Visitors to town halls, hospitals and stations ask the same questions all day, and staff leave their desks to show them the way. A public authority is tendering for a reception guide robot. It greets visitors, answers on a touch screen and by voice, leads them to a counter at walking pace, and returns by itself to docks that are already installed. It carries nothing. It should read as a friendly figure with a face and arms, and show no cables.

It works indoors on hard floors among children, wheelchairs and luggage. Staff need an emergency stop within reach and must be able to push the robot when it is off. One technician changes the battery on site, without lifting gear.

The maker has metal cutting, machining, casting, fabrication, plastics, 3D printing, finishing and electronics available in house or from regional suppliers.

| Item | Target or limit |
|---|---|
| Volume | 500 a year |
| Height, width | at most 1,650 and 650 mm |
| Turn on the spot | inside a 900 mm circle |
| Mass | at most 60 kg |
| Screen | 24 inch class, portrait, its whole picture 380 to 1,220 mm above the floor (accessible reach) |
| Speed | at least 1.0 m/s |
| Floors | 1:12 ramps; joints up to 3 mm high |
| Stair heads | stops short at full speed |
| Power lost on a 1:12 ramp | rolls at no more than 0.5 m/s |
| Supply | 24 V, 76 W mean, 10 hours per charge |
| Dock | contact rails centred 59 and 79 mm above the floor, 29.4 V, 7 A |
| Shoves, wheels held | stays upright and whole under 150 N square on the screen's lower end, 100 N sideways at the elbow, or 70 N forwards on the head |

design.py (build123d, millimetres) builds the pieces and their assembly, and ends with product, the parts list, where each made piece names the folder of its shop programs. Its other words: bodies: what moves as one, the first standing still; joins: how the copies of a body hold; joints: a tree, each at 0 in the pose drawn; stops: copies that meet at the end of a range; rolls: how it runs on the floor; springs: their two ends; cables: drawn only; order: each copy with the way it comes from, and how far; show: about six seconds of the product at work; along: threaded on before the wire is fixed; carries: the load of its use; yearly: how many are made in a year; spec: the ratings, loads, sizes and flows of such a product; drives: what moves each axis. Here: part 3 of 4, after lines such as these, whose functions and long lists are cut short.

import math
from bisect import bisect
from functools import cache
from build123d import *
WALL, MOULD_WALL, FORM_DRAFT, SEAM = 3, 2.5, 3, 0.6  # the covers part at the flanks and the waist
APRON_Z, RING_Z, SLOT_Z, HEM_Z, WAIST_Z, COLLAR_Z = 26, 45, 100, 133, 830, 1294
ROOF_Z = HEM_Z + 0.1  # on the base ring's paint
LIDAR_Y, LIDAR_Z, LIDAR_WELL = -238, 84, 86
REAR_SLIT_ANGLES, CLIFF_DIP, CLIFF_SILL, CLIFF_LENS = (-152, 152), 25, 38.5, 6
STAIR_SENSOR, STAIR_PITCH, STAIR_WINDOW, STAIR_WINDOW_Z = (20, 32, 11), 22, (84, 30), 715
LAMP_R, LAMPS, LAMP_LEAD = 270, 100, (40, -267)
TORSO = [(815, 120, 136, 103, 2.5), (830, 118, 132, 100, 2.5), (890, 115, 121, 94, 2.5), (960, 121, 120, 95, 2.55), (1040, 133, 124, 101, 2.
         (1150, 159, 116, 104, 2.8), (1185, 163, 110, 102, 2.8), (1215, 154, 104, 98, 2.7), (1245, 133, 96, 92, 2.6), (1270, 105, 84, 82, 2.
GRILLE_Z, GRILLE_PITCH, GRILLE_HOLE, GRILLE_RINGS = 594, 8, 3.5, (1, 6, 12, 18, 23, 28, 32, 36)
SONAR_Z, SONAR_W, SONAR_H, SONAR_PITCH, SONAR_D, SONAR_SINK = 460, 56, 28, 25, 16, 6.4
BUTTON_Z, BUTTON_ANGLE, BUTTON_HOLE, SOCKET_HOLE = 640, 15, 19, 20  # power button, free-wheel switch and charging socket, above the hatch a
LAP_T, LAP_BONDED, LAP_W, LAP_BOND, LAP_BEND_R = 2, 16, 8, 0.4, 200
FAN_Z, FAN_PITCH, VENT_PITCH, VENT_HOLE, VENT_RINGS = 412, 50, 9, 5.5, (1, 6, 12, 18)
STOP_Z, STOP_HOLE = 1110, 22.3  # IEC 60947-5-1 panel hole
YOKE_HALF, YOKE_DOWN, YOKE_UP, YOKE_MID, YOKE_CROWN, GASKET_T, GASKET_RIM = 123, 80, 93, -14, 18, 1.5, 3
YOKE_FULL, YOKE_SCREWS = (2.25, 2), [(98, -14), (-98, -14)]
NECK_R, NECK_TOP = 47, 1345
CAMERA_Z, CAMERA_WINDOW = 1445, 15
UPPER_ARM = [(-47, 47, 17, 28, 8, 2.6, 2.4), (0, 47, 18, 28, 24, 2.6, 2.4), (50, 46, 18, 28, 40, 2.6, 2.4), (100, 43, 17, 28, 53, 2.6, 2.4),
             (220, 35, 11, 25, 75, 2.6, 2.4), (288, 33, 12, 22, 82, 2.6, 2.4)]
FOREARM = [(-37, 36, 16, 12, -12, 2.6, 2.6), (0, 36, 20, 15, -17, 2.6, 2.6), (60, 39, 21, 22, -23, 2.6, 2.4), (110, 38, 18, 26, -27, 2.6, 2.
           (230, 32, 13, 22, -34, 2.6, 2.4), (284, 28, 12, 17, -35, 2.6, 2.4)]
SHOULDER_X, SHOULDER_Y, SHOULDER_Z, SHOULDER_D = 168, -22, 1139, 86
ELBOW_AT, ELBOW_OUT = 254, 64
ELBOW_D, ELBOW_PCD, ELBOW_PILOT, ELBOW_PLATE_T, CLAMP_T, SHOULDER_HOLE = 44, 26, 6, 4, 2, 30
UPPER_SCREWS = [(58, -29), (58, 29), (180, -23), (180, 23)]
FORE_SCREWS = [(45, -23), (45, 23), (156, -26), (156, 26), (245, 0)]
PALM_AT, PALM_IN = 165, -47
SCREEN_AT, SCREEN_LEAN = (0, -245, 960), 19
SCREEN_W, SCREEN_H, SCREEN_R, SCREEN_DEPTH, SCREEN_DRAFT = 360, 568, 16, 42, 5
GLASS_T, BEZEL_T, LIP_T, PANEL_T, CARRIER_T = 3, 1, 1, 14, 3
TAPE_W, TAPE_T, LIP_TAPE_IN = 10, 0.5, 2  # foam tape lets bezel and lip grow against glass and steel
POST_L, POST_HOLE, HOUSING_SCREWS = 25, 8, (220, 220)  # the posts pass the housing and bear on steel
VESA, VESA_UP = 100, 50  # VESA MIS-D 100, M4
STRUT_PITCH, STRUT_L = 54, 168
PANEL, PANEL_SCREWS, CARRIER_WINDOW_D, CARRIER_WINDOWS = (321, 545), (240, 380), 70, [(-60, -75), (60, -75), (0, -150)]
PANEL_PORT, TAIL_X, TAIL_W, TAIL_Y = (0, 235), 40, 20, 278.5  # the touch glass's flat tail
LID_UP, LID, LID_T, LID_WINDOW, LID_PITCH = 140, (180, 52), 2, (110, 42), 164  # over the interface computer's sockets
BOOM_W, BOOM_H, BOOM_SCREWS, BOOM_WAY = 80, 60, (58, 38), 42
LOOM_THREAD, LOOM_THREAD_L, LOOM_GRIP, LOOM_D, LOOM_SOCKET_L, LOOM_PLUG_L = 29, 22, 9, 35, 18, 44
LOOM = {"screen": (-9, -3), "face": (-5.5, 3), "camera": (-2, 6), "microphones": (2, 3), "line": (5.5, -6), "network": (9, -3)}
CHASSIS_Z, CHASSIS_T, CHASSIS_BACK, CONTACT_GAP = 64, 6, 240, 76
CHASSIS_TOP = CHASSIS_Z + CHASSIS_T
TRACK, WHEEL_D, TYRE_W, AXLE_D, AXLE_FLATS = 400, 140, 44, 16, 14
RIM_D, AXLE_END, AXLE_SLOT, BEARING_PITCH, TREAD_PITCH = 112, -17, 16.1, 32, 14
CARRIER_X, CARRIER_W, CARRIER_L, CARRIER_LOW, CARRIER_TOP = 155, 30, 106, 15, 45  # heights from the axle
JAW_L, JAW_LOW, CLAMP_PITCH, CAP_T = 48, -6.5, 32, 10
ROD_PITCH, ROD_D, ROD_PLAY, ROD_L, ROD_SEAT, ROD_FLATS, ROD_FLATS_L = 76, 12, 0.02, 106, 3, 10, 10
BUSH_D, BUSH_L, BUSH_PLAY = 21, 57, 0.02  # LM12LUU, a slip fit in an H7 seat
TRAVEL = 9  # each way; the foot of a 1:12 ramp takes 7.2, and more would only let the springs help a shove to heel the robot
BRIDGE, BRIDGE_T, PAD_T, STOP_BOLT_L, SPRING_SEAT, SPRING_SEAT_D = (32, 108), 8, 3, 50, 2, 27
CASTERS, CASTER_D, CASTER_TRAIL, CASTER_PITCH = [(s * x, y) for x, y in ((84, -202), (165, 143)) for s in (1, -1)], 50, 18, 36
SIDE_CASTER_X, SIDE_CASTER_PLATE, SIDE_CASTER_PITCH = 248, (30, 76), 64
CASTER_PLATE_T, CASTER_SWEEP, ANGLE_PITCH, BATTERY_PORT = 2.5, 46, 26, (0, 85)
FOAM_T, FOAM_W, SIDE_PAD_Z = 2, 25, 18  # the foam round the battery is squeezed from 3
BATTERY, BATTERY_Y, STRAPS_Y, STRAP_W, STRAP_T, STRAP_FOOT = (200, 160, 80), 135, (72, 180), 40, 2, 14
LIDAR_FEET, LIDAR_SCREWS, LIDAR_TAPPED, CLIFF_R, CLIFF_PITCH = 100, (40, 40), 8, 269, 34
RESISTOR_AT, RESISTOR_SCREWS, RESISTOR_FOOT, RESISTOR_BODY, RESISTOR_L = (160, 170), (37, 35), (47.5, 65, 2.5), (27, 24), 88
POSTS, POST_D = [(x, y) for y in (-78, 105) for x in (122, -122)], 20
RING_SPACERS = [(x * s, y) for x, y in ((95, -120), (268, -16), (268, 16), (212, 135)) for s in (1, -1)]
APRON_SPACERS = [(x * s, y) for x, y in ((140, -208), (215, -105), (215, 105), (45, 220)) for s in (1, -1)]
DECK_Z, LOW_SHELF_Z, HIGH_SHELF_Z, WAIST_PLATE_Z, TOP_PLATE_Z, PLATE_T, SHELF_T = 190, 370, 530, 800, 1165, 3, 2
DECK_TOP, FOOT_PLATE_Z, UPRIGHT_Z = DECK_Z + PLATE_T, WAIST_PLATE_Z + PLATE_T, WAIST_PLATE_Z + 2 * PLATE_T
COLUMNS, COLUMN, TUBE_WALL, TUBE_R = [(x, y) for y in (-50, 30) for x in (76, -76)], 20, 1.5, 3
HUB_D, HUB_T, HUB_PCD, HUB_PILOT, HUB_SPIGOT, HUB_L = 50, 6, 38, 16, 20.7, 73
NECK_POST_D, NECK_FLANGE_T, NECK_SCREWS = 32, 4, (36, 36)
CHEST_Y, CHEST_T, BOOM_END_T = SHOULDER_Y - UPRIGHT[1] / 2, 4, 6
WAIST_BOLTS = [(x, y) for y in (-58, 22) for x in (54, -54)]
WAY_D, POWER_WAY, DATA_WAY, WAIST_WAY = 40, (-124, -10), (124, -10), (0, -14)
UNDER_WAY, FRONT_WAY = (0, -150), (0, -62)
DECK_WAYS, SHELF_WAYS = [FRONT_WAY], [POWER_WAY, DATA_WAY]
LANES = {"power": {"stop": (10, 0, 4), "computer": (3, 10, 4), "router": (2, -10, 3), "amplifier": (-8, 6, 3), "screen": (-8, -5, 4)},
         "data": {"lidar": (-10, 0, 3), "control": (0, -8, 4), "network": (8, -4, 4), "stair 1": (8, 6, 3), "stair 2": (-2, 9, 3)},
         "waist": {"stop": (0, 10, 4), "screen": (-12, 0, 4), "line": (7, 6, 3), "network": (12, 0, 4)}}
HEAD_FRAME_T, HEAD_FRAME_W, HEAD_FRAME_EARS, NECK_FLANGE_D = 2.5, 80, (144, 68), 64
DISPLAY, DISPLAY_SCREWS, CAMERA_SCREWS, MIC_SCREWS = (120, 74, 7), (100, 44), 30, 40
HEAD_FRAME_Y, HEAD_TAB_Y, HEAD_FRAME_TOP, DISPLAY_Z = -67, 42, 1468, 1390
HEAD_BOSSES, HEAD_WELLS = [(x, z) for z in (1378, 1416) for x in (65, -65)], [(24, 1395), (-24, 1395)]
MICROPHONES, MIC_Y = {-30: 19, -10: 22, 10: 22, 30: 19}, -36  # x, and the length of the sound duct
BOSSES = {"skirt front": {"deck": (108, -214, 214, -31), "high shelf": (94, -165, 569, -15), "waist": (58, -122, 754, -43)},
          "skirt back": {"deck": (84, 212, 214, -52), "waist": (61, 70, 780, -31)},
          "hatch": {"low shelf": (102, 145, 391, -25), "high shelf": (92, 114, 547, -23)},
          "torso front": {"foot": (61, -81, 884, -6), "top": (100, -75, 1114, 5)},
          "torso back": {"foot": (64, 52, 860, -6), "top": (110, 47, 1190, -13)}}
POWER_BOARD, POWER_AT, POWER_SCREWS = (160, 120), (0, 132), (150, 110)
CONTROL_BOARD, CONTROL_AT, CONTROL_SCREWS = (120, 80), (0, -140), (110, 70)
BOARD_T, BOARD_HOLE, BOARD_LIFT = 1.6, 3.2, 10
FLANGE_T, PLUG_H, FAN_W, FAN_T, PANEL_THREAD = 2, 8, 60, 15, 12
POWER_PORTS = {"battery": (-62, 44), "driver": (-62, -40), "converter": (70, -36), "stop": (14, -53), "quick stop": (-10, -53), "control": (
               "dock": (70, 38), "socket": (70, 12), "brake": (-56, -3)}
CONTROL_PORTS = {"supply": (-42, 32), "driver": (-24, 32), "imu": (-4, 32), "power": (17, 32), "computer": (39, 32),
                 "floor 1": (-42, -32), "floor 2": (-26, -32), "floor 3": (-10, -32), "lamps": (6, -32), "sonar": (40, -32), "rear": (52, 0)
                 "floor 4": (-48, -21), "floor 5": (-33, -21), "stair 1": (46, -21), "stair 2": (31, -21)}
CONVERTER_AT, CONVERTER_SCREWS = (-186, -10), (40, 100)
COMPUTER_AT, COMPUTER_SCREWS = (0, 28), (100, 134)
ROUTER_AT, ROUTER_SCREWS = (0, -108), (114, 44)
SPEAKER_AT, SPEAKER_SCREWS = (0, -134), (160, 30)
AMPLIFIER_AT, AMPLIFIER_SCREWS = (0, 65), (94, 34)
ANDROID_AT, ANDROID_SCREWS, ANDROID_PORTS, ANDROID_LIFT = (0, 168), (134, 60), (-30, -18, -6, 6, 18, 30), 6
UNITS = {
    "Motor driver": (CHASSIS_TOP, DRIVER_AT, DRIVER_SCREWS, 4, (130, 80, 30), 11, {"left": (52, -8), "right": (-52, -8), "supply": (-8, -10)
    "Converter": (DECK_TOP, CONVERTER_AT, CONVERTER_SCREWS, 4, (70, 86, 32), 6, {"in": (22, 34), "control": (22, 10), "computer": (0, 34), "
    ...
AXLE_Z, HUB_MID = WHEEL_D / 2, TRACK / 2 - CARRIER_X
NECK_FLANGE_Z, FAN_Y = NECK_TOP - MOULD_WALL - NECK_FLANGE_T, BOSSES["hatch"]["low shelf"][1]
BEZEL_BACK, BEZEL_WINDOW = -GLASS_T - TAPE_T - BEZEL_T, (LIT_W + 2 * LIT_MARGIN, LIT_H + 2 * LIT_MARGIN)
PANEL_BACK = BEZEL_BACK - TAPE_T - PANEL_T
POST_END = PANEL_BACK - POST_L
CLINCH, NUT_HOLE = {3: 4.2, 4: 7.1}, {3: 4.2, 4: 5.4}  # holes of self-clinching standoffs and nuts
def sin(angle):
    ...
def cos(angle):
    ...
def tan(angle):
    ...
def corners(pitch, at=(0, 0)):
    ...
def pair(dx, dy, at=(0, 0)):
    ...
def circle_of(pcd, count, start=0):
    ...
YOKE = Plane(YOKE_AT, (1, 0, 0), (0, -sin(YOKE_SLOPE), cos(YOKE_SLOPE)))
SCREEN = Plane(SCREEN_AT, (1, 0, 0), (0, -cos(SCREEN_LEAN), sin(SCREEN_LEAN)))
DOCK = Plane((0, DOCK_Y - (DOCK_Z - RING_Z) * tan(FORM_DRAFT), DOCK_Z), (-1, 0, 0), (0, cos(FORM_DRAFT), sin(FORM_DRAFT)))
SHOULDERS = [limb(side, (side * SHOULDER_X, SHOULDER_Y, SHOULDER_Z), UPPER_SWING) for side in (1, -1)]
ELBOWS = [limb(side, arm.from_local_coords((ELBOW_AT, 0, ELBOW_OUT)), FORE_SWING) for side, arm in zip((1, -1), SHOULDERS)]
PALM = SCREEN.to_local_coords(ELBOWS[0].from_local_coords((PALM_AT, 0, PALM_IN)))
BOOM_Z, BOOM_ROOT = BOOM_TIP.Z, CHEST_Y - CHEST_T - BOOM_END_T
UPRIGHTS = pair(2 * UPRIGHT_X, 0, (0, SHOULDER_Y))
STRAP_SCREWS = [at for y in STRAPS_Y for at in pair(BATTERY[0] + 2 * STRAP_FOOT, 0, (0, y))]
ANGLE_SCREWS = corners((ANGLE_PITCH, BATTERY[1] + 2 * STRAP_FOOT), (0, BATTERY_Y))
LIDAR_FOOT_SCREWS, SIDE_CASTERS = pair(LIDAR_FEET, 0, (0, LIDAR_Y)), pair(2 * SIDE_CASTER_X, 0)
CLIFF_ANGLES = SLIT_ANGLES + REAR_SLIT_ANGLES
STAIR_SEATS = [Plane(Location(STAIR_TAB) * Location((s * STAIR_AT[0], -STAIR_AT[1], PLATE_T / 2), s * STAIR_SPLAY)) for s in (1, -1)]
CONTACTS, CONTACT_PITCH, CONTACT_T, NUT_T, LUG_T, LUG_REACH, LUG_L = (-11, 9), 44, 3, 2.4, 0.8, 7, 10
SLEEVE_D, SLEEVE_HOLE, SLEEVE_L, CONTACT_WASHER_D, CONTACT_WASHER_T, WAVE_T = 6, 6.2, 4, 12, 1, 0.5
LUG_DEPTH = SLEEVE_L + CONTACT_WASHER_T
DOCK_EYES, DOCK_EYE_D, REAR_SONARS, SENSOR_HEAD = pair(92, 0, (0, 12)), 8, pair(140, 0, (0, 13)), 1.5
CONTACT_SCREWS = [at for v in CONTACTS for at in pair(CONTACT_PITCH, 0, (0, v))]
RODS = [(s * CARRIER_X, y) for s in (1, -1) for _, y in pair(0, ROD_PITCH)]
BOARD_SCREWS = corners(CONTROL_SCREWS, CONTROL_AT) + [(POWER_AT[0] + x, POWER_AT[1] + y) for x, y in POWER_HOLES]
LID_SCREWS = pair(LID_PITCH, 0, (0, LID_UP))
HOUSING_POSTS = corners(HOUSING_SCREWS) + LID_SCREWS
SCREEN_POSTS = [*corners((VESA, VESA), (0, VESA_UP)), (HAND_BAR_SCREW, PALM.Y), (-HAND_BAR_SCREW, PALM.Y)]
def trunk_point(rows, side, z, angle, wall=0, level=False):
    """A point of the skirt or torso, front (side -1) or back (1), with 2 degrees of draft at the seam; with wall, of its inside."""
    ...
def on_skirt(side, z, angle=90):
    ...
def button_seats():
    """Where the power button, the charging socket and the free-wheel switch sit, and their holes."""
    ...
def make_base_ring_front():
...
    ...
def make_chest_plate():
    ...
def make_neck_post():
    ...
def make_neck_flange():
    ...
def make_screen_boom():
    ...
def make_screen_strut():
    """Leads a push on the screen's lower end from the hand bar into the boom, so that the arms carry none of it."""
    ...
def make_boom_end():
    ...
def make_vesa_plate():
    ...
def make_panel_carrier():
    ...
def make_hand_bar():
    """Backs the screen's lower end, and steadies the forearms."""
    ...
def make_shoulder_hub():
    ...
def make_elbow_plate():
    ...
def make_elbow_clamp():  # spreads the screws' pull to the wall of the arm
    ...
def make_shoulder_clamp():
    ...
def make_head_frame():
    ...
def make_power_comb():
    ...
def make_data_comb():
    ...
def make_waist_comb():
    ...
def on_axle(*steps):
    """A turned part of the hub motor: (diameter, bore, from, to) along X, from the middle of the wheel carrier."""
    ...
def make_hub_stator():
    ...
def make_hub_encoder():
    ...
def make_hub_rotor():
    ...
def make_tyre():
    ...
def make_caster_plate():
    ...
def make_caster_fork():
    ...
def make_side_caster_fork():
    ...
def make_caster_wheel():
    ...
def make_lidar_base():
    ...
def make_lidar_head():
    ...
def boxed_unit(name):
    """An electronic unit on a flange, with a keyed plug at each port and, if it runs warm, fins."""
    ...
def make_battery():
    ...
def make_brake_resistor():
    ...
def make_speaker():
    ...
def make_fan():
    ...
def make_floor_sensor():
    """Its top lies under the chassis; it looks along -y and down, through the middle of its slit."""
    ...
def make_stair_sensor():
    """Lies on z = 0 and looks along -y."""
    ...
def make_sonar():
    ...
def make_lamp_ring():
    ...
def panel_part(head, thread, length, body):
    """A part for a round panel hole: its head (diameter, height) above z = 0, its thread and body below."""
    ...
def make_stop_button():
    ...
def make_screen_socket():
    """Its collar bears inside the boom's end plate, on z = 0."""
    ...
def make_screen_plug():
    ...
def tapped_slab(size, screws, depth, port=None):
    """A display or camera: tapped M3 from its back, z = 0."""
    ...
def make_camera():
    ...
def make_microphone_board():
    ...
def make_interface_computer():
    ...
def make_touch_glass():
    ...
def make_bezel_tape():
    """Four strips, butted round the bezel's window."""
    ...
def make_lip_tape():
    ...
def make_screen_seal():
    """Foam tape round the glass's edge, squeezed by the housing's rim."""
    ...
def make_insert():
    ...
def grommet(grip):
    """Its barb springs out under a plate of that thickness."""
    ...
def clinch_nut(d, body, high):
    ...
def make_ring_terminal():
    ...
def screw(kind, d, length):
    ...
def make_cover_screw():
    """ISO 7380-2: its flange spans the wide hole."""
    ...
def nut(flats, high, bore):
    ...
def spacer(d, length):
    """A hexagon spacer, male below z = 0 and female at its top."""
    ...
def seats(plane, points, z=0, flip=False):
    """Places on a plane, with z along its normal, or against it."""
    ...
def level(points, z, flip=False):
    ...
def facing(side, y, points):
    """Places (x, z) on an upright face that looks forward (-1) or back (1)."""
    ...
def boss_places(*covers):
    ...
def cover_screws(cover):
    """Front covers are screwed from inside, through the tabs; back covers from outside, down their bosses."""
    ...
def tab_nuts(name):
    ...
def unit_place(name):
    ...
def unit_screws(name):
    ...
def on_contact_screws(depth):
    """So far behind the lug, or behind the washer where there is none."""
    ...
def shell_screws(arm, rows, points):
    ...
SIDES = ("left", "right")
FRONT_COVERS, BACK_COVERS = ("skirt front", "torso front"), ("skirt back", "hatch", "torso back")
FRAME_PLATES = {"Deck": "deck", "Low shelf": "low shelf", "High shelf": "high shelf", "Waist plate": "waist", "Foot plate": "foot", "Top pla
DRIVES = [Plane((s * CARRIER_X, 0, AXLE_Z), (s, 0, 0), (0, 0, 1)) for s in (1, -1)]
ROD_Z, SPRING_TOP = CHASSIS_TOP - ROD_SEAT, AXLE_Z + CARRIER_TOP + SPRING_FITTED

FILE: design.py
BRIDGE_Z, BRIDGES = SPRING_TOP - SPRING_SEAT, pair(2 * CARRIER_X, 0)
STRUT_FOOT = VESA_UP - BOOM_H / 2 / cos(SCREEN_LEAN) + COLUMN / 2 * tan(SCREEN_LEAN) - STRUT_L
STRUTS = [Location(SCREEN) * Location((x, y, POST_END - PLATE_T - COLUMN / 2), (-90, 0, 0)) for x, y in pair(STRUT_PITCH, 0, (0, STRUT_FOOT))]
LOOM_PLUG_Y = BOOM_ROOT + LOOM_THREAD_L - LOOM_GRIP
SONAR = on_skirt(-1, SONAR_Z).offset(-SONAR_SINK - 0.2)
STOP_Y = trunk_point(TORSO, 1, STOP_Z, 90).Y
SHOULDER_MID = Vector(0, SHOULDER_Y, SHOULDER_Z)
BUTTON, SOCKET, FREEWHEEL = (seat for seat, _ in button_seats())
LUG_SCREWS = CONTACT_SCREWS[1:3]
FAN_SCREWS = corners((FAN_PITCH, FAN_PITCH), (0, FAN_Z))
BOARD_Z = DECK_TOP + BOARD_LIFT

# What each set of standard parts is for: its piece, and the places of its copies.
FIXINGS = {
    **{f"caster {k + 1}": ("Button screw M4x8", level(corners((CASTER_PITCH, CASTER_PITCH), at), CHASSIS_Z - CASTER_PLATE_T, True)) for k, at in enumerate(CASTERS)},
    "side casters": ("Button screw M4x8", level([p for at in SIDE_CASTERS for p in pair(0, SIDE_CASTER_PITCH, at)], CHASSIS_Z - CASTER_PLATE_T, True)),
    "rod feet": ("Screw M6x16", level(RODS, CHASSIS_Z, True)),
    "rod heads": ("Screw M6x16", level(RODS, BRIDGE_Z + BRIDGE_T)),
    "post feet": ("Screw M8x20", level(POSTS, CHASSIS_Z, True)),
    "post heads": ("Screw M8x20", level(POSTS, DECK_TOP)),
    "front angle": ("Screw M4x8", level(ANGLE_SCREWS[:2], CHASSIS_TOP + STRAP_T)),
    "back angle": ("Screw M4x8", level(ANGLE_SCREWS[2:], CHASSIS_TOP + STRAP_T)),
    "battery straps": ("Screw M4x8", level(STRAP_SCREWS, CHASSIS_TOP + STRAP_T)),
    **{f"strap {n} pads": ("Battery side pad", [Location((s * BATTERY[0] / 2, y, CHASSIS_TOP + SIDE_PAD_Z), (0, 90 * s, 90)) for s in (1, -1)]) for n, y in enumerate(STRAPS_Y, 1)},
    **{f"angle {n} pads": ("Battery side pad", facing(s, BATTERY_Y + s * BATTERY[1] / 2, [(0, CHASSIS_TOP + SIDE_PAD_Z)])) for n, s in ((1, -1), (2, 1))},
    "lidar spacers": ("Spacer M3x20", level(corners(LIDAR_SCREWS, (0, LIDAR_Y)), LIDAR_Z, True)),
    "lidar": ("Screw M3x8", level(corners(LIDAR_SCREWS, (0, LIDAR_Y)), CHASSIS_Z - SHELF_T, True)),
    "lidar bracket": ("Screw M4x8", level(LIDAR_FOOT_SCREWS, CHASSIS_Z - SHELF_T, True)),
    "floor sensors": ("Screw M3x12", level(cliff_screws(), CHASSIS_TOP)),
    "middle floor sensor": ("Screw M3x8", level(cliff_screws(middle=True), CHASSIS_Z)),
    "stair sensors": ("Screw M3x16", [place for seat in STAIR_SEATS for place in seats(seat, pair(0, STAIR_PITCH), STAIR_SENSOR[2])]),
    "Brake resistor": ("Screw M4x8", level(corners(RESISTOR_SCREWS, RESISTOR_AT), CHASSIS_TOP + RESISTOR_FOOT[2])),
    "ring spacers": ("Spacer M4x60", level(RING_SPACERS, CHASSIS_TOP)),
    "ring front": ("Button screw M4x12", level(RING_SPACERS[:2], ROOF_Z + WALL) + level(RING_SPACERS[2:4], HEM_Z)),
    "ring back": ("Button screw M4x12", level(RING_SPACERS[4:], HEM_Z)),
    "apron spacers": ("Spacer M4x35", level(APRON_SPACERS, CHASSIS_Z, True)),
    "apron": ("Button screw M4x10", level(APRON_SPACERS, APRON_Z, True)),
    "contacts": ("Countersunk screw M3x16", seats(DOCK, CONTACT_SCREWS, CONTACT_T)),
    "contact sleeves": ("Contact sleeve", seats(DOCK, CONTACT_SCREWS, 0, True)),
    "contact cushions": ("Contact cushion", seats(DOCK, CONTACT_SCREWS, -WALL, True)),
    "contact washers": ("Contact washer", seats(DOCK, CONTACT_SCREWS, -SLEEVE_L, True)),
    "lugs": ("Ring terminal", seats(DOCK, LUG_SCREWS, -LUG_DEPTH, True)),
    "contact springs": ("Wave washer M3", on_contact_screws(0)),
    "contact nuts": ("Nut M3", on_contact_screws(WAVE_T)),
    "board spacers": ("Spacer M3x10", level(BOARD_SCREWS, DECK_TOP)),
    "Power board": ("Screw M3x6", level(BOARD_SCREWS[4:], BOARD_Z + BOARD_T)),
    "Control board": ("Screw M3x6", level(BOARD_SCREWS[:4], BOARD_Z + BOARD_T)),
    **{name: ("Screw M4x8" if unit[3] == 4 else "Screw M3x6", unit_screws(name)) for name, unit in UNITS.items()},
    "Speaker": ("Screw M4x8", level(corners(SPEAKER_SCREWS, SPEAKER_AT), HIGH_SHELF_Z + SHELF_T + FLANGE_T)),
    "fan": ("Screw M4x20", facing(1, FAN_Y + FAN_T, FAN_SCREWS)),
    "Chassis grommets": ("Chassis grommet", level([UNDER_WAY], CHASSIS_TOP)),
    "Deck grommets": ("Deck grommet", level(DECK_WAYS, DECK_TOP)),
    "High shelf grommets": ("Shelf grommet", level(SHELF_WAYS, HIGH_SHELF_Z + SHELF_T)),
    "Deck nuts": ("Clinch nut M4", level(corners(CONVERTER_SCREWS, CONVERTER_AT), DECK_Z, True)),
    "Low shelf nuts": ("Clinch nut M4", level(corners(COMPUTER_SCREWS, COMPUTER_AT) + corners(ROUTER_SCREWS, ROUTER_AT), LOW_SHELF_Z, True) + facing(-1, FAN_Y - SHELF_T, FAN_SCREWS)),
    "High shelf nuts": ("Clinch nut M4", level(corners(SPEAKER_SCREWS, SPEAKER_AT) + corners(AMPLIFIER_SCREWS, AMPLIFIER_AT), HIGH_SHELF_Z, True)),
    **{f"{sheet} tab nuts": ("Clinch nut M4", tab_nuts(name)) for sheet, name in FRAME_PLATES.items()},
    "Head frame nuts": ("Clinch nut M3", level(pair(MIC_SCREWS, 0, (0, MIC_Y)), HEAD_FRAME_TOP - HEAD_FRAME_T, True) + facing(-1, HEAD_TAB_Y - HEAD_FRAME_T, HEAD_WELLS)),
    "waist": ("Screw M6x16", level(WAIST_BOLTS, UPRIGHT_Z)),
    "waist nuts": ("Lock nut M6", level(WAIST_BOLTS, WAIST_PLATE_Z, True)),
    **{f"{cover} bosses": ("Blind boss", boss_places(cover)) for cover in FRONT_COVERS},
    **{f"{cover} bosses": ("Screw boss", boss_places(cover)) for cover in BACK_COVERS},
    **{f"{cover} inserts": ("Insert M4", [place * Rot(180, 0, 0) for place in boss_places(cover)]) for cover in FRONT_COVERS},
    **{cover: ("Cover screw", cover_screws(cover)) for cover in BOSSES},
    "yoke": ("Tapping screw", seats(YOKE, YOKE_SCREWS, -WALL, True)),
    "neck": ("Button screw M4x10", level(corners(NECK_SCREWS), NECK_TOP + HEAD_FRAME_T)),
    "face units": ("Screw M3x8", facing(1, HEAD_FRAME_Y + HEAD_FRAME_T, corners(DISPLAY_SCREWS, (0, DISPLAY_Z)) + pair(CAMERA_SCREWS, 0, (0, CAMERA_Z)))),
    "microphones": ("Screw M3x8", level(pair(MIC_SCREWS, 0, (0, MIC_Y)), HEAD_FRAME_TOP + BOARD_T)),
    "head front": ("Tapping screw", facing(1, HEAD_FRAME_Y + HEAD_FRAME_T, HEAD_BOSSES)),
    "head back": ("Screw M3x8", facing(1, HEAD_TAB_Y + MOULD_WALL, HEAD_WELLS)),
    "screen posts": ("Standoff M4x25", seats(SCREEN, SCREEN_POSTS, PANEL_BACK, True)),
    "housing posts": ("Standoff M4x20", seats(SCREEN, HOUSING_POSTS, PANEL_BACK, True)),
    "housing": ("Button screw M4x10", seats(SCREEN, corners(HOUSING_SCREWS), -SCREEN_DEPTH, True)),
    "lid": ("Button screw M4x12", seats(SCREEN, LID_SCREWS, -SCREEN_DEPTH - LID_T, True)),
    "interface posts": ("Standoff M3x6", seats(SCREEN, corners(ANDROID_SCREWS, ANDROID_AT), PANEL_BACK, True)),
    "interface": ("Screw M3x6", seats(SCREEN, corners(ANDROID_SCREWS, ANDROID_AT), PANEL_BACK - ANDROID_LIFT - BOARD_T, True)),
    "panel": ("Screw M3x8", seats(SCREEN, corners(PANEL_SCREWS), PANEL_BACK - CARRIER_T, True)),
    "vesa": ("Button screw M4x10", seats(SCREEN, SCREEN_POSTS[:4], POST_END - PLATE_T, True)),
    "hand bar": ("Button screw M4x10", seats(SCREEN, SCREEN_POSTS[4:], POST_END - PLATE_T, True)),
    "boom": ("Screw M6x12", facing(1, CHEST_Y, corners(BOOM_SCREWS, (0, BOOM_Z)))),
    "hub pins": ("Screw M5x20", [Location(Plane(SHOULDER_MID + at, z_dir=hub_pin_seats()[1])) for at in hub_pin_seats()[0]]),
    "palms": ("Tapping screw", [seats(elbow, [(PALM_AT, 0)], PALM_IN - PLATE_T, True)[0] for elbow in ELBOWS]),
}

for side, drive, shoulder, elbow in zip(SIDES, DRIVES, SHOULDERS, ELBOWS):
    FIXINGS |= {
        f"{side} axle": ("Screw M6x20", seats(drive, pair(0, CLAMP_PITCH), -AXLE_FLATS / 2 - CAP_T, True)),
        f"{side} shoulder": ("Button screw M4x12", seats(shoulder, circle_of(HUB_PCD, 4, 45), MOULD_WALL + CLAMP_T)),
        f"{side} elbow": ("Button screw M4x12", seats(shoulder, [(ELBOW_AT + x, y) for x, y in circle_of(ELBOW_PCD, 4, 45)], ELBOW_OUT + MOULD_WALL + CLAMP_T)),
        f"{side} upper arm": ("Tapping screw", shell_screws(shoulder, UPPER_ARM, UPPER_SCREWS)),
        f"{side} forearm": ("Tapping screw", shell_screws(elbow, FOREARM, FORE_SCREWS)),
    }


def fitted(piece, part):
    return [place * part for name, places in FIXINGS.values() if name == piece for place in places]


def copies(*uses):
    """The names of the copies in those sets."""
    counts, names = {}, []
    for use, (piece, places) in FIXINGS.items():
        for _ in places:
            counts[piece] = counts.get(piece, 0) + 1
            names += [f"{piece}-{counts[piece]}"] * (use in uses)
    return names


def each(places, part, shift=(0, 0, 0)):
    return [Location(place) * Location(shift) * part for place in places]


if __name__ == "__main__":
    casters, straps = level(CASTERS, CHASSIS_Z), level([(0, y) for y in STRAPS_Y], CHASSIS_TOP)
    hub_bearings = [Location(drive) * Location((HUB_MID + x, 0, 0)) for drive in DRIVES for x in (-BEARING_PITCH / 2, BEARING_PITCH / 2)]
    laps = [Location((0, (LAP_W - LAP_BONDED) / 2, 0), turn) for turn in (0, 180)]
    assembly = Compound(children=[
        Location((0, 0, CHASSIS_Z)) * make_chassis(),  # Chassis-1
        *each(DRIVES, make_wheel_carrier()),  # Wheel carrier
        *each(DRIVES, make_axle_cap(), (0, 0, -AXLE_FLATS / 2 - CAP_T)),  # Axle cap
        *each(DRIVES, make_hub_stator()),  # Hub stator
        *each(DRIVES, make_hub_encoder()),  # Hub encoder
        *each(hub_bearings, on_axle((22.8, 17, -5, 5))),  # Hub bearing inner
        *each(hub_bearings, on_axle((35, 22.9, -5, 5))),  # Hub bearing outer
        *each(DRIVES, make_hub_rotor()),  # Hub rotor
        *each(DRIVES, make_tyre()),  # Tyre
        *each(level(RODS, ROD_Z), make_guide_rod()),  # Guide rod
        *each(level(RODS, CHASSIS_TOP), ring(26, ROD_D + 1, CARRIER_LOW - TRAVEL)),  # Rebound washer
        *each(level(RODS, AXLE_Z + CARRIER_LOW), ring(BUSH_D - BUSH_PLAY, ROD_D, BUSH_L)),  # Guide bush
        *each(level(RODS, AXLE_Z + CARRIER_TOP), make_wheel_spring()),  # Wheel spring
        *each(level(BRIDGES, BRIDGE_Z), make_rod_bridge()),  # Rod bridge
        *each(level(BRIDGES, AXLE_Z + CARRIER_TOP + PAD_T + TRAVEL + 4, True), screw("ISO4017", 6, STOP_BOLT_L)),  # Stop bolt
        *each(level(BRIDGES, BRIDGE_Z + BRIDGE_T), nut(10, 5.2, 6)),  # Stop nut
        *each(DRIVES, plate(disc(16), PAD_T), (0, 0, CARRIER_TOP)),  # Bump pad
        *each(casters, make_caster_plate()),  # Caster plate
        *each(casters, make_caster_fork()),  # Caster fork
        *each(casters, make_caster_wheel(), (0, CASTER_TRAIL, CASTER_D / 2 - CHASSIS_Z)),  # Caster wheel
        *each(level(SIDE_CASTERS, CHASSIS_Z), make_side_caster_fork()),  # Side caster fork
        *each(level(SIDE_CASTERS, CASTER_D / 2), make_caster_wheel()),  # Side caster wheel
        Location((0, BATTERY_Y, CHASSIS_TOP)) * make_battery(),  # Battery-1
        *each(straps, make_battery_strap()),  # Battery strap
        *each(straps, plate(card(BATTERY[0] - 20, FOAM_W, 1), FOAM_T), (0, 0, BATTERY[2])),  # Battery pad
        *each([Location((0, BATTERY_Y + s * BATTERY[1] / 2, CHASSIS_TOP), 90 * s) for s in (-1, 1)], make_battery_angle()),  # Battery angle
        Location((0, LIDAR_Y, CHASSIS_Z - SHELF_T)) * make_lidar_bracket(),  # Lidar bracket-1
        Location((0, LIDAR_Y, LIDAR_Z)) * make_lidar_base(),  # Lidar base-1
        Location((0, LIDAR_Y, LIDAR_Z)) * make_lidar_head(),  # Lidar head-1
        *each(map(cliff_seat, CLIFF_ANGLES), make_floor_sensor()),  # Floor sensor
        *each(STAIR_SEATS, make_stair_sensor()),  # Stair sensor
        Location((*RESISTOR_AT, CHASSIS_TOP)) * make_brake_resistor(),  # Brake resistor-1
        unit_place("Motor driver") * boxed_unit("Motor driver"),  # Motor driver-1
        Location() * make_apron(),  # Apron-1
        Location((0, 0, APRON_Z)) * make_lamp_ring(),  # Lamp ring-1
        Location() * make_base_ring_front(),  # Base ring front-1
        Location() * make_base_ring_back(),  # Base ring back-1
        Location((0, 0, ROOF_Z)) * make_slot_roof(),  # Slot roof-1
        *each(seats(DOCK, [(0, v) for v in CONTACTS]), make_charging_contact()),  # Charging contact
        *each([BUTTON], panel_part((22, 2.5), BUTTON_HOLE, PANEL_THREAD, 20)),  # Power button
        *each(seats(BUTTON, [(0, 0)], -WALL - 0.45, True), nut(22, 3, BUTTON_HOLE)),  # Power button nut
        *each([FREEWHEEL], panel_part((22, 2.5), BUTTON_HOLE, PANEL_THREAD, 20)),  # Freewheel switch
        *each(seats(FREEWHEEL, [(0, 0)], -WALL - 0.45, True), nut(22, 3, BUTTON_HOLE)),  # Freewheel switch nut
        *each([SOCKET], panel_part((23, 6), SOCKET_HOLE, PANEL_THREAD, 16)),  # Charging socket
        *each(seats(SOCKET, [(0, 0)], -WALL - 0.45, True), nut(23, 3, SOCKET_HOLE)),  # Charging socket nut
        *each(seats(DOCK, DOCK_EYES), panel_part((11, SENSOR_HEAD), DOCK_EYE_D, PANEL_THREAD, 16)),  # Dock eye
        *each(seats(DOCK, DOCK_EYES, -WALL, True), nut(11, 3, DOCK_EYE_D)),  # Dock eye nut
        *each(seats(DOCK, REAR_SONARS), panel_part((19, SENSOR_HEAD), SONAR_D, PANEL_THREAD, 16)),  # Rear sonar
        *each(seats(DOCK, REAR_SONARS, -WALL, True), nut(19, 3, SONAR_D)),  # Rear sonar nut
        *each(level(POSTS, CHASSIS_TOP), make_frame_post()),  # Frame post
        Location((0, 0, DECK_Z)) * make_deck(),  # Deck-1
        *each(level(COLUMNS, DECK_TOP), make_column()),  # Column
        Location((0, 0, LOW_SHELF_Z)) * make_low_shelf(),  # Low shelf-1
        Location((0, 0, HIGH_SHELF_Z)) * make_high_shelf(),  # High shelf-1
        Location((0, 0, WAIST_PLATE_Z)) * make_waist_plate(),  # Waist plate-1
        Location((*POWER_AT, BOARD_Z)) * make_power_board(),  # Power board-1
        Location((*CONTROL_AT, BOARD_Z)) * make_control_board(),  # Control board-1
        unit_place("Converter") * boxed_unit("Converter"),  # Converter-1
        unit_place("Inertial unit") * boxed_unit("Inertial unit"),  # Inertial unit-1
        unit_place("Navigation computer") * boxed_unit("Navigation computer"),  # Navigation computer-1
        unit_place("Router") * boxed_unit("Router"),  # Router-1
        unit_place("Amplifier") * boxed_unit("Amplifier"),  # Amplifier-1
        Location((*SPEAKER_AT, HIGH_SHELF_Z + SHELF_T)) * make_speaker(),  # Speaker-1
        *each(facing(1, FAN_Y, [(0, FAN_Z)]), make_fan()),  # Fan
        Location((0, 0, FOOT_PLATE_Z)) * make_foot_plate(),  # Foot plate-1
        *each(level(UPRIGHTS, UPRIGHT_Z), make_upright()),  # Upright
        Location(SHOULDER_MID) * make_shoulder_tube(),  # Shoulder tube-1
        *each(facing(-1, CHEST_Y, [(0, BOOM_Z)]), make_chest_plate()),  # Chest plate
        Location((0, 0, TOP_PLATE_Z)) * make_top_plate(),  # Top plate-1
        Location((0, 0, TOP_PLATE_Z + PLATE_T)) * make_neck_post(),  # Neck post-1
        Location((0, 0, NECK_FLANGE_Z)) * make_neck_flange(),  # Neck flange-1
        Location((*POWER_WAY, LOW_SHELF_Z + SHELF_T)) * make_power_comb(),  # Power comb-1
        Location((*DATA_WAY, LOW_SHELF_Z + SHELF_T)) * make_data_comb(),  # Data comb-1
        Location((*WAIST_WAY, UPRIGHT_Z)) * make_waist_comb(),  # Waist comb-1
        Location() * make_skirt_front(),  # Skirt front-1
        Location() * make_skirt_back(),  # Skirt back-1
        *each(laps, make_skirt_strip()),  # Skirt strip
        *each(laps, make_torso_strip()),  # Torso strip
        Location() * make_service_hatch(),  # Service hatch-1
        Location(SONAR) * make_sonar_bezel(),  # Sonar bezel-1
        Location(SONAR) * make_sonar(),  # Ultrasonic sensor-1
        Location() * make_torso_front(),  # Torso front-1
        Location() * make_torso_back(),  # Torso back-1
        *each(facing(1, STOP_Y, [(0, STOP_Z)]), make_stop_button()),  # Stop button
        *each(facing(-1, STOP_Y - WALL - 0.5, [(0, STOP_Z)]), nut(27, 4, 22)),  # Stop button nut
        Location(YOKE) * make_yoke_gasket(),  # Yoke gasket-1
        Location(YOKE.offset(GASKET_T)) * make_yoke(),  # Yoke-1
        Location() * make_neck_sleeve(),  # Neck sleeve-1
        Location() * make_head_frame(),  # Head frame-1
        *each(facing(-1, HEAD_FRAME_Y, [(0, DISPLAY_Z)]), tapped_slab(DISPLAY, corners(DISPLAY_SCREWS), 6)),  # Face display
        *each(facing(-1, HEAD_FRAME_Y, [(0, CAMERA_Z)]), make_camera()),  # Camera
        Location((0, MIC_Y, HEAD_FRAME_TOP)) * make_microphone_board(),  # Microphone array-1
        Location() * make_head_front(),  # Head front-1
        Location() * make_head_back(),  # Head back-1
        Location() * make_face_panel(),  # Face panel-1
        *each(facing(-1, CHEST_Y - CHEST_T, [(0, BOOM_Z)]), make_boom_end()),  # Boom end
        *each(facing(-1, BOOM_ROOT, [(0, BOOM_Z)]), make_screen_boom()),  # Screen boom
        *each([SCREEN], make_vesa_plate(), (0, VESA_UP, POST_END - PLATE_T)),  # Vesa plate
        *each(STRUTS, make_screen_strut()),  # Screen strut
        *each(facing(-1, BOOM_ROOT, [(0, BOOM_Z)]), make_screen_socket()),  # Screen socket
        *each(facing(1, BOOM_ROOT + BOOM_END_T, [(0, BOOM_Z)]), nut(34, 4, LOOM_THREAD)),  # Screen socket nut
        *each(facing(1, LOOM_PLUG_Y, [(0, BOOM_Z)]), make_screen_plug()),  # Screen plug
        Location(SCREEN) * make_screen_housing(),  # Screen housing-1
        *each([SCREEN], make_screen_lid(), (0, LID_UP, -SCREEN_DEPTH - LID_T)),  # Screen lid
        *each([SCREEN], make_hand_bar(), (0, PALM.Y, POST_END)),  # Hand bar
        Location(SCREEN.offset(PANEL_BACK - CARRIER_T)) * make_panel_carrier(),  # Panel carrier-1
        *each([SCREEN], make_interface_computer(), (*ANDROID_AT, PANEL_BACK - ANDROID_LIFT)),  # Interface computer
        Location(SCREEN.offset(PANEL_BACK)) * tapped_slab((*PANEL, PANEL_T), corners(PANEL_SCREWS), 6, PANEL_PORT),  # Display panel-1
        Location(SCREEN.offset(BEZEL_BACK)) * make_screen_bezel(),  # Screen bezel-1
        *each([SCREEN.offset(BEZEL_BACK + z) for z in (-TAPE_T, BEZEL_T)], make_bezel_tape()),  # Bezel tape
        Location(SCREEN.offset(-GLASS_T)) * make_touch_glass(),  # Touch glass-1
        Location(SCREEN) * make_screen_seal(),  # Screen seal-1
        Location(SCREEN) * make_lip_tape(),  # Lip tape-1
        Location(SCREEN.offset(TAPE_T)) * make_screen_lip(),  # Screen lip-1
        *each(SHOULDERS, make_shoulder_hub()),  # Shoulder hub
        *each(SHOULDERS, make_upper_arm_inner()),  # Upper arm inner
        *each(SHOULDERS, make_upper_arm_outer()),  # Upper arm outer
        *each(SHOULDERS, make_elbow_plate(), (ELBOW_AT, 0, ELBOW_OUT - MOULD_WALL - ELBOW_PLATE_T)),  # Elbow plate
        *each(SHOULDERS, make_elbow_clamp(), (ELBOW_AT, 0, ELBOW_OUT + MOULD_WALL)),  # Elbow clamp
        *each(SHOULDERS, make_shoulder_clamp(), (0, 0, MOULD_WALL)),  # Shoulder clamp
        *each(ELBOWS, make_forearm_outer()),  # Forearm outer
        *each(ELBOWS, make_forearm_inner()),  # Forearm inner
        *fitted("Battery side pad", plate(card(FOAM_W, 20, 1), FOAM_T)),  # Battery side pad
        *fitted("Blind boss", make_blind_boss()),  # Blind boss
        *fitted("Screw boss", make_screw_boss()),  # Screw boss
        *fitted("Insert M4", make_insert()),  # Insert M4
        *fitted("Chassis grommet", grommet(CHASSIS_T)),  # Chassis grommet
        *fitted("Deck grommet", grommet(PLATE_T)),  # Deck grommet
        *fitted("Shelf grommet", grommet(SHELF_T)),  # Shelf grommet
        *fitted("Contact sleeve", ring(SLEEVE_D, BOARD_HOLE, SLEEVE_L)),  # Contact sleeve
        *fitted("Contact cushion", ring(CONTACT_WASHER_D, SLEEVE_D, SLEEVE_L - WALL)),  # Contact cushion
        *fitted("Contact washer", ring(CONTACT_WASHER_D, BOARD_HOLE, CONTACT_WASHER_T)),  # Contact washer
        *fitted("Wave washer M3", ring(7, BOARD_HOLE, WAVE_T)),  # Wave washer M3
        *fitted("Ring terminal", make_ring_terminal()),  # Ring terminal
        *fitted("Clinch nut M3", clinch_nut(3, 6.3, 1.5)),  # Clinch nut M3
        *fitted("Clinch nut M4", clinch_nut(4, 7.9, 2)),  # Clinch nut M4
        *fitted("Standoff M3x6", ring(CLINCH[3], 3, ANDROID_LIFT)),  # Standoff M3x6
        *fitted("Standoff M4x20", ring(CLINCH[4], 4, 20)),  # Standoff M4x20
        *fitted("Standoff M4x25", ring(CLINCH[4], 4, POST_L)),  # Standoff M4x25
        *fitted("Spacer M3x10", spacer(3, BOARD_LIFT)),  # Spacer M3x10
        *fitted("Spacer M3x20", spacer(3, LIDAR_Z - CHASSIS_Z)),  # Spacer M3x20
        *fitted("Spacer M4x35", spacer(4, 35)),  # Spacer M4x35
        *fitted("Spacer M4x60", spacer(4, 60)),  # Spacer M4x60
        *fitted("Screw M3x6", screw("ISO4762", 3, 6)),  # Screw M3x6
        *fitted("Screw M3x8", screw("ISO4762", 3, 8)),  # Screw M3x8
        *fitted("Screw M3x12", screw("ISO4762", 3, 12)),  # Screw M3x12
        *fitted("Screw M3x16", screw("ISO4762", 3, 16)),  # Screw M3x16
        *fitted("Screw M4x8", screw("ISO4762", 4, 8)),  # Screw M4x8
        *fitted("Screw M4x20", screw("ISO4762", 4, 20)),  # Screw M4x20
        *fitted("Screw M5x20", screw("ISO4762", 5, 20)),  # Screw M5x20
        *fitted("Screw M6x12", screw("ISO4762", 6, 12)),  # Screw M6x12
        *fitted("Screw M6x16", screw("ISO4762", 6, 16)),  # Screw M6x16
        *fitted("Screw M6x20", screw("ISO4762", 6, 20)),  # Screw M6x20
        *fitted("Screw M8x20", screw("ISO4762", 8, 20)),  # Screw M8x20
        *fitted("Button screw M4x8", screw("ISO7380", 4, 8)),  # Button screw M4x8
        *fitted("Button screw M4x10", screw("ISO7380", 4, 10)),  # Button screw M4x10
        *fitted("Button screw M4x12", screw("ISO7380", 4, 12)),  # Button screw M4x12
        *fitted("Cover screw", make_cover_screw()),  # Cover screw
        *fitted("Countersunk screw M3x16", screw("ISO10642", 3, 16)),  # Countersunk screw M3x16
        *fitted("Tapping screw", screw("TAPPING", 2.9, 9.5)),  # Tapping screw
        *fitted("Nut M3", nut(5.5, NUT_T, 3)),  # Nut M3
        *fitted("Lock nut M6", nut(10, 7, 6)),  # Lock nut M6
    ])


# ---------------------------------------------------------------- harness
def lead(d, colour, *points, end="frame"):
    """A cable along straight runs between the points, with round bends."""
    path = [Vector(p) for p in points]
    runs = [b - a for a, b in zip(path, path[1:])]
    ways = [run.normalized() for run in runs]
    room = [run.length * (0.9 if k in (0, len(runs) - 1) else 0.48) for k, run in enumerate(runs)]
    through = [(path[0], ways[0])]
    for k, corner in enumerate(path[1:-1]):
        back = min(4.5 * d * max(tan(ways[k].get_angle(ways[k + 1]) / 2), 0.4), room[k], room[k + 1])
        through += [(corner - ways[k] * back, ways[k]), (corner + ways[k + 1] * back, ways[k + 1])]
    return {"d": d, "finish": f"{colour} rubber", "through": [["frame", list(p), list(w)] for p, w in through] + [[end, list(path[-1]), list(ways[-1])]]}


def twin(*points):
    """A red and a black wire side by side."""
    return [lead(1.6, colour, *(Vector(p) + (x, 0, 0) for p in points)) for colour, x in (("red", -1.1), ("black", 1.1))]


def port(name, which):
    if name in UNITS:
        z, at, _, _, size, _, ports = UNITS[name]
        z += size[2] + PLUG_H
    else:
        (at, ports), z = {"Power": (POWER_AT, POWER_PORTS), "Control": (CONTROL_AT, CONTROL_PORTS)}[name], BOARD_Z + BOARD_T
    return at[0] + ports[which][0], at[1] + ports[which][1], z


def lane(way, dx, dy):
    return way[0] + dx, way[1] + dy


def combed(name, cable):
    return lane({"power": POWER_WAY, "data": DATA_WAY, "waist": WAIST_WAY}[name], *LANES[name][cable][:2])


def risers(*stations):
    """Upright runs at the given places, with a level run at the height given between each two."""
    points = [stations[0]] * (len(stations[0]) == 3)
    for a, z, b in zip(stations[::2], stations[1::2], stations[2::2]):
        points += [(a[0], a[1], z), (b[0], b[1], z)]
    return points + [stations[-1]] * (len(stations[-1]) == 3)


def from_dock(hole, depth, *stations):
    at = DOCK.from_local_coords((*hole, -depth))
    return [tuple(at), *risers((at.X, CHASSIS_BACK + 12, at.Z), *stations)]


def from_skirt(seat, depth, *stations):
    """From a switch or the charging socket; a loop lets the skirt's back come off."""
    return [tuple(seat.offset(-depth).origin), *risers(tuple(seat.offset(-depth - 24).origin), *stations)]


def from_floor_sensor(angle, *stations):
    """Under the chassis, clear of the castors."""
    at, behind = (cliff_seat(angle).from_local_coords((0, y, -8)) for y in (7, 20))
    x, y = (70, 140) if angle in REAR_SLIT_ANGLES else (110, -146)
    aside = [tuple(behind), (math.copysign(x, at.X), y, at.Z)] if angle else []
    return [tuple(at), *aside, *risers((*stations[0], at.Z), *stations[1:])]


def stair_lead(n, side, z):
    """From a stair sensor's flank, down the data side of the frame."""
    at, out = (STAIR_SEATS[n - 1].from_local_coords((side * (STAIR_SENSOR[0] / 2 + x), -10, STAIR_SENSOR[2] / 2)) for x in (0, 16))
    way = combed("data", f"stair {n}")
    return lead(3, "grey", tuple(at), *risers(tuple(out), z, (100, -75)), *risers((*way, z), 284 + 6 * n, port("Control", f"stair {n}")))


def resistor_lead(end, z, riser):
    """From one end of the brake resistor, up behind the deck."""
    at, out = ((*lane(RESISTOR_AT, 0, end * (RESISTOR_L / 2 + y)), CHASSIS_TOP + RESISTOR_BODY[1] / 2) for y in (0, 12))
    return lead(2.5, "orange", at, *risers(out, z, riser, z + 130, tuple(Vector(port("Power", "brake")) + (0, 2 * end - 4, 0))))


def in_loom(cable, y):
    return LOOM[cable][0], y, BOOM_Z + LOOM[cable][1]


def into_screen(cable, plug):
    """From the socket, through the boom, to its port on the interface computer."""
    start, depth = in_loom(cable, BOOM_ROOT - LOOM_SOCKET_L), PANEL_BACK - ANDROID_LIFT - 2
    x, turn = start[0], (start[2] - SCREEN_AT[2] - depth * sin(SCREEN_LEAN)) / cos(SCREEN_LEAN)
    return [start, *(tuple(SCREEN.from_local_coords((*p, depth))) for p in ((x, turn), (x, VESA_UP + 35), (plug, ANDROID_AT[1] - 50), (plug, ANDROID_AT[1] - 37)))]


def to_plug(cable, z):
    """From that height, behind the screen's plug, into it."""
    end = in_loom(cable, LOOM_PLUG_Y + LOOM_PLUG_L)
    return [(end[0], end[1] + 20, z), in_loom(cable, end[1] + 20), end]


def up_to_screen(cable, *stations):
    return [*risers(*stations, (*combed("waist", cable), 910)), *to_plug(cable, 950)]


def down_to_screen(cable, y, start):
    x = LOOM[cable][0]
    return [start, (x, y, start[2]), (x, y, 1090), *to_plug(cable, 1040)]


def motor_lead(side, s):
    axle_end = CARRIER_X + AXLE_END
    return lead(6, "black", *risers(port("Motor driver", side), 150, (s * (axle_end - 26), 0, AXLE_Z)), (s * axle_end, 0, AXLE_Z), end=f"{side} carrier")


# Supply rails
#   24 V battery: 7S8P lithium, 25.2 V nominal, 40 Ah, 40 A protection -> power board, 30 A main fuse (XT60, 2 x 2.5 mm2 silicone).
#   24 V drives:  main fuse -> relays K2 and K1 in series, 40 A -> motor driver, 2 x 12.5 A peak (XT60, 2 x 2.5 mm2 silicone). A diode across both returns braking current to the battery.
#                 K1 closes first and fills the driver's capacitors from the stop rail through 22 ohm, 1.3 A at most; K2 closes once the control board reads the bus full.
#                 A bus that is live with K1 released, or full at once with K2 released, shows a welded contact: the other relay stays open, and the robot doesn't start.
#   24 V stop:    power button -> 2 A fuse -> stop button. One contact opens the driver's quick-stop input, and it brakes from 1.2 m/s in 0.8 s. The other feeds both coils,
#                 which a capacitor each holds for 1.3 s more at the least. A transistor also switches each coil for the control board, so releasing the button alone starts nothing.
#   Brake:        at rest K1 (30 A) lays the 1 ohm, 100 W resistor on the chassis across the driver's supply: 27 A for 2 ms from a full bus, and 9 A, 80 W from the hubs at 1.2 m/s.
#                 Without power the robot creeps down a 1:12 ramp at about 0.45 m/s. The free-wheel switch opens this loop for pushing; the control board reads it, and doesn't drive while it is open.
#   24 V logic:   7.5 A fuse -> power button -> converter, 5 A at most.
#   12 V:         converter, 10 A -> navigation computer 2 A (and its fan), interface computer with display 3.5 A, amplifier 1.5 A, router 0.5 A, control board 1.2 A.
#   5 V, 3.3 V:   regulators of the control board, 0.4 A -> floor and stair sensors, dock eyes, ultrasonic sensors, inertial unit. Lidar, camera, microphones and face display run on USB.
#   Charge:       dock contacts or socket, 29.4 V 7 A (1.5 mm2) -> a 16 A diode each -> 10 A fuse -> battery. With the robot on, 4.1 A is left for the pack, which makes up a day's 30 Ah in about 8 hours.
#                 A divider tells the control board when the contacts meet the dock. The charger's plug ties the socket's third pole to minus, which holds both relays off.
# The control board talks RS-232 to the navigation computer and RS485 to the driver. Leads that would do harm if swapped have plugs that don't fit each other's sockets.
# Each hub motor has one lead to the driver, with its phases, Hall sensors and encoder. The driver brakes electrically; there are no holding brakes.
CABLES = [
    lead(7, "red", *risers((BATTERY_PORT[0], BATTERY_Y + BATTERY_PORT[1], CHASSIS_TOP + BATTERY[2] - 4), 255, port("Power", "battery"))),
    lead(7, "red", *risers(port("Power", "driver"), 262, port("Motor driver", "supply"))),
    motor_lead("left", 1),
    motor_lead("right", -1),
    lead(5, "red", *risers(port("Power", "converter"), 312, (-100, 77), 276, port("Converter", "in"))),
    lead(4, "red", *from_skirt(BUTTON, 20, 700, (66, 80), 552, (60, 145), 300, port("Power", "button"))),
    lead(5, "red", *from_skirt(SOCKET, 16, 712, (44, 98), 566, (46, 146), 290, (100, 180), 246, port("Power", "socket"))),
    lead(4, "orange", *from_skirt(FREEWHEEL, 20, 700, (-66, 80), 552, (-60, 145), 330, (-100, 150), 275, tuple(Vector(port("Power", "brake")) + (0, 4, 0)))),
    resistor_lead(1, 112, (106, 209)),
    resistor_lead(-1, 118, (114, 204)),
    *[lead(3, colour, *from_dock(lane(at, LUG_REACH, 0), LUG_DEPTH + LUG_L, z, (x, 226), z + 120, tuple(Vector(port("Power", "dock")) + (0, dy, 0))))
      for colour, at, z, x, dy in zip(("black", "red"), LUG_SCREWS, (108, 112), (14, -20), (2.5, -2.5))],
    *[lead(4, "grey", *from_dock(at, 16, 122 - 5 * k, (41 + 4 * k, 222), 244 + 4 * k, tuple(Vector(port("Control", "rear")) + (0, 6 - 4 * k, 0))))
      for k, at in enumerate(sorted(DOCK_EYES + REAR_SONARS, reverse=True))],
    lead(4, "yellow", *risers(port("Power", "stop"), 297, (-40, -10), 335, combed("power", "stop"), 640, combed("waist", "stop"), 900, (70, 30), 1070, (35, 33), 940, (0, 36, STOP_Z)),
         (0, STOP_Y - 38, STOP_Z)),  # the loop lets the torso's back come off
    lead(4, "yellow", *risers(port("Power", "quick stop"), 236, port("Motor driver", "stop"))),
    lead(4, "grey", *risers(port("Power", "control"), 240, port("Control", "power"))),
    lead(3, "grey", *risers(port("Motor driver", "bus"), 246, port("Control", "driver"))),
    lead(3, "grey", *risers(port("Inertial unit", "bus"), 252, port("Control", "imu"))),
    lead(4, "red", *risers(port("Converter", "control"), 262, port("Control", "supply"))),
    *[lead(2.5, "grey", *from_floor_sensor(angle, lane(UNDER_WAY, x, y + 9), 116, lane(FRONT_WAY, x, y), 228 + 4 * n, port("Control", f"floor {n}")))
      for n, (angle, (x, y)) in enumerate(zip(CLIFF_ANGLES, ((-8, -13), (0, -13), (8, -13), (-13, -5), (-5, -4))), 1)],
    stair_lead(1, 1, 684),
    stair_lead(2, -1, 676),
    *twin(*risers((*LAMP_LEAD, APRON_Z), 46, lane(UNDER_WAY, 13, 4), 121, lane(FRONT_WAY, 13, -5), 268, port("Control", "lamps"))),
    lead(3, "black", (0, LIDAR_Y + 43, LIDAR_Z + 4), (0, -174, LIDAR_Z + 4), (-70, -140, LIDAR_Z + 4),  # the loop lets the lidar drop out
         *risers((-60, -105, LIDAR_Z + 4), 125, lane(FRONT_WAY, 4, -15), 284, (40, -10), 345, combed("data", "lidar"), 452, port("Navigation computer", "lidar"))),
    lead(4, "black", *risers(port("Control", "computer"), 276, (124, -100), 330, combed("data", "control"), 464, port("Navigation computer", "control"))),
    lead(3, "grey", *risers(port("Control", "sonar"), 300, (0, -184, SONAR.offset(-9 - PLUG_H).origin.Z - 2)), tuple(SONAR.offset(-9 - PLUG_H).origin)),
    lead(4, "red", *risers(port("Converter", "computer"), 310, combed("power", "computer"), 455, port("Navigation computer", "supply"))),
    lead(3, "red", *risers(port("Converter", "router"), 300, combed("power", "router"), 440, port("Router", "supply"))),
    lead(3, "red", *risers(port("Converter", "amplifier"), 325, combed("power", "amplifier"), 610, (-100, 72), 578, port("Amplifier", "supply"))),
    lead(4, "red", *up_to_screen("screen", port("Converter", "screen"), 318, combed("power", "screen"), 660)),
    lead(4, "blue", *risers(port("Navigation computer", "network"), 470, port("Router", "computer"))),
    lead(4, "blue", *up_to_screen("network", port("Router", "screen"), 485, combed("data", "network"), 660)),

    *twin(*risers(port("Navigation computer", "fan"), 465, (0, FAN_Y + FAN_T / 2, FAN_Z + 30))),
    lead(3, "black", *up_to_screen("line", port("Amplifier", "line"), 690)),
    lead(3, "black", port("Amplifier", "speaker"), (*port("Amplifier", "speaker")[:2], GRILLE_Z), (0, SPEAKER_AT[1] + 30 + PLUG_H, GRILLE_Z)),
    lead(4, "black", *down_to_screen("face", 2, (0, HEAD_FRAME_Y + PLUG_H, DISPLAY_Z))),
    lead(3, "black", *down_to_screen("camera", -4, (0, HEAD_FRAME_Y + PLUG_H, CAMERA_Z))),
    lead(3, "black", *down_to_screen("microphones", 5, (0, MIC_Y + 11, HEAD_FRAME_TOP + 4))),
    *[lead(d, "black", *into_screen(cable, plug)) for cable, plug, d in zip(LOOM, ANDROID_PORTS, (4, 4, 3, 3, 3, 4))],
    lead(1, "white", *(tuple(SCREEN.from_local_coords(p)) for p in ((0, ANDROID_AT[1] + 37, PANEL_BACK - ANDROID_LIFT - 3), (0, PANEL_PORT[1] - 4, PANEL_BACK - 5)))),
    lead(0.3, "brown", *(tuple(SCREEN.from_local_coords((TAIL_X, y, z))) for y, z in ((TAIL_Y, -GLASS_T), (PANEL[1] / 2 + 2, PANEL_BACK - ANDROID_LIFT - 3), (ANDROID_AT[1] + 37, PANEL_BACK - ANDROID_LIFT - 3)))),
]


# ---------------------------------------------------------------- the product
def numbered(piece, *numbers):
    return [f"{piece}-{n}" for n in numbers]


def made(material, finish, *names):
    return {name: {"folder": name.lower().replace(" ", "_"), "material": material, "finish": finish} for name in names}


def bought(name, material, finish, grams, *threads):
    return {"bought": name, "material": material, "finish": finish, "grams": grams, **({"threads": list(threads)} if threads else {})}


def thread(male, d, pitch, start, end, at=(0, 0)):
    return {"male": male, "d": d, "pitch": pitch, "from": [*at, start], "to": [*at, end]}


def tapped(points, depth):
    return [thread(False, 3, 0.5, 0, depth, at) for at in points]


def put(names, way, travel=40):
    return {"put": [names] if isinstance(names, str) else names, "from": list(way), "travel": travel}


def fix(way, *uses):
    return put(copies(*uses), way, 28)


def bring(names, *moves):
    return {"put": names, "path": [list(move) for move in moves]}


def shelf_steps(use, copy, out):
    """A unit comes in between two plates of the frame; its screws come straight down through the plates above."""
    return [bring([copy], UP * (85 if out == BACK else 50), out * 420), put(copies(use), UP, WAIST_PLATE_Z - DECK_Z + 20)]


def group(name, first, *steps):
    return {"group": name, "steps": [{"put": [first] if isinstance(first, str) else first}, *steps]}


UP, DOWN, FRONT, BACK = Vector(0, 0, 1), Vector(0, 0, -1), Vector(0, -1, 0), Vector(0, 1, 0)
FOUR = (1, 2, 3, 4)
CLINCHED = ("Deck", "Low shelf", "High shelf", "Head frame")
TAB_NUTS = [f"{sheet} tab nuts" for sheet in FRAME_PLATES]
COVERS = {"skirt front": "Skirt front-1", "skirt back": "Skirt back-1", "hatch": "Service hatch-1", "torso front": "Torso front-1", "torso back": "Torso back-1"}
HUB_MOTOR = "hub servo motor 5.5 inch, 24 V 150 W, 5 N m, with Hall sensors, 1024-line encoder and two 6003-2RS bearings"
CASTER = "swivel castor 50 mm, polyurethane, ball races, 40 kg"
SIDE_CASTER = "fixed castor 50 mm, polyurethane, 50 kg"
LIDAR = "lidar scanner 905 nm, 20 m, 5 V 2.5 W, with brushless motor"


def clinch_steps(sheet):
    """The nuts are pressed into a sheet piece before it is welded or fitted."""
    return group(sheet, f"{sheet}-1", *(put(name, Plane(place).z_dir, 10) for name, place in zip(copies(f"{sheet} nuts"), FIXINGS[f"{sheet} nuts"][1])))


def hub_fixed(n):
    return [f"Hub stator-{n}", f"Hub encoder-{n}", *numbered("Hub bearing inner", 2 * n - 1, 2 * n)]


def hub_turning(n):
    return [f"Hub rotor-{n}", f"Tyre-{n}", *numbered("Hub bearing outer", 2 * n - 1, 2 * n)]


def drive_steps(n, side):
    return [group(f"{side} drive", f"Wheel carrier-{n}", put(numbered("Guide bush", 2 * n - 1, 2 * n), UP), put(f"Bump pad-{n}", UP), put(hub_fixed(n) + hub_turning(n), DOWN),
                  put(f"Axle cap-{n}", DOWN), fix(DOWN, f"{side} axle")), put(f"@{side} drive", UP, 120), put(numbered("Wheel spring", 2 * n - 1, 2 * n), UP, 60),
            group(f"{side} bridge", f"Rod bridge-{n}", put(f"Stop bolt-{n}", DOWN, 25), put(f"Stop nut-{n}", UP, 20)), put(f"@{side} bridge", UP, 60)]


def arm_steps(n, side):
    out = SHOULDERS[n - 1].z_dir
    return [group(f"{side} arm", f"Upper arm inner-{n}", put(f"Shoulder hub-{n}", -out), put(f"Shoulder clamp-{n}", out), fix(out, f"{side} shoulder"),
                  put(f"Forearm outer-{n}", -out), put(f"Elbow plate-{n}", -out), put(f"Elbow clamp-{n}", out), fix(out, f"{side} elbow"),
                  put(f"Upper arm outer-{n}", out), fix(-out, f"{side} upper arm"), put(f"Forearm inner-{n}", -out), fix(-out, f"{side} forearm")), put(f"@{side} arm", out, 100)]


def cover_steps(cover, *more):
    out = FRONT if cover in FRONT_COVERS else BACK
    inserts = [fix(BACK, f"{cover} inserts")] * (cover in FRONT_COVERS)
    return [group(cover, COVERS[cover], fix(-out, f"{cover} bosses"), *inserts, *more), put(f"@{cover}", out, 300), put(copies(cover), BACK, 520 if inserts else 45)]


product = {
    "name": "Reception and guide robot with a 24 inch screen",
    "yearly": 500,
    "pieces": {
        **made("ABS", "white paint", "Base ring front", "Base ring back", "Apron", "Skirt front", "Skirt back", "Service hatch", "Torso front", "Torso back", "Head front", "Head back",
               "Upper arm inner", "Upper arm outer", "Forearm inner", "Forearm outer"),
        **made("ABS", "white plastic", "Slot roof", "Sonar bezel", "Screen lip", "Blind boss", "Screw boss", "Skirt strip", "Torso strip"),
        **made("ABS", "#9a9a96 paint", "Yoke", "Neck sleeve"),
        **made("ABS", "black plastic", "Screen housing", "Screen bezel", "Screen lid"),
        **made("PC", "#0e0e10 smoked plastic", "Face panel"),
        **made("rubber EPDM", "black rubber", "Yoke gasket", "Power comb", "Data comb", "Waist comb"),
        **made("aluminium 6061-T6", "aluminium", "Chassis", "Wheel carrier", "Axle cap", "Shoulder hub", "Frame post"),
        **made("aluminium 5052-H32", "aluminium", "Lidar bracket", "Panel carrier", "Head frame"),
        **made("hardened shaft steel", "steel", "Guide rod"),
        **made("stainless steel 304", "stainless steel", "Battery strap", "Battery angle"),
        **made("spring steel", "blackened steel", "Wheel spring"),
        **made("brass C260", "nickel", "Charging contact"),
        **made("mild steel S235", "dark grey paint", "Deck", "Column", "Low shelf", "High shelf", "Waist plate", "Foot plate", "Upright", "Shoulder tube", "Chest plate", "Top plate", "Neck post", "Neck flange"),
        **made("mild steel S235", "black paint", "Boom end", "Screen boom", "Vesa plate", "Screen strut", "Hand bar"),
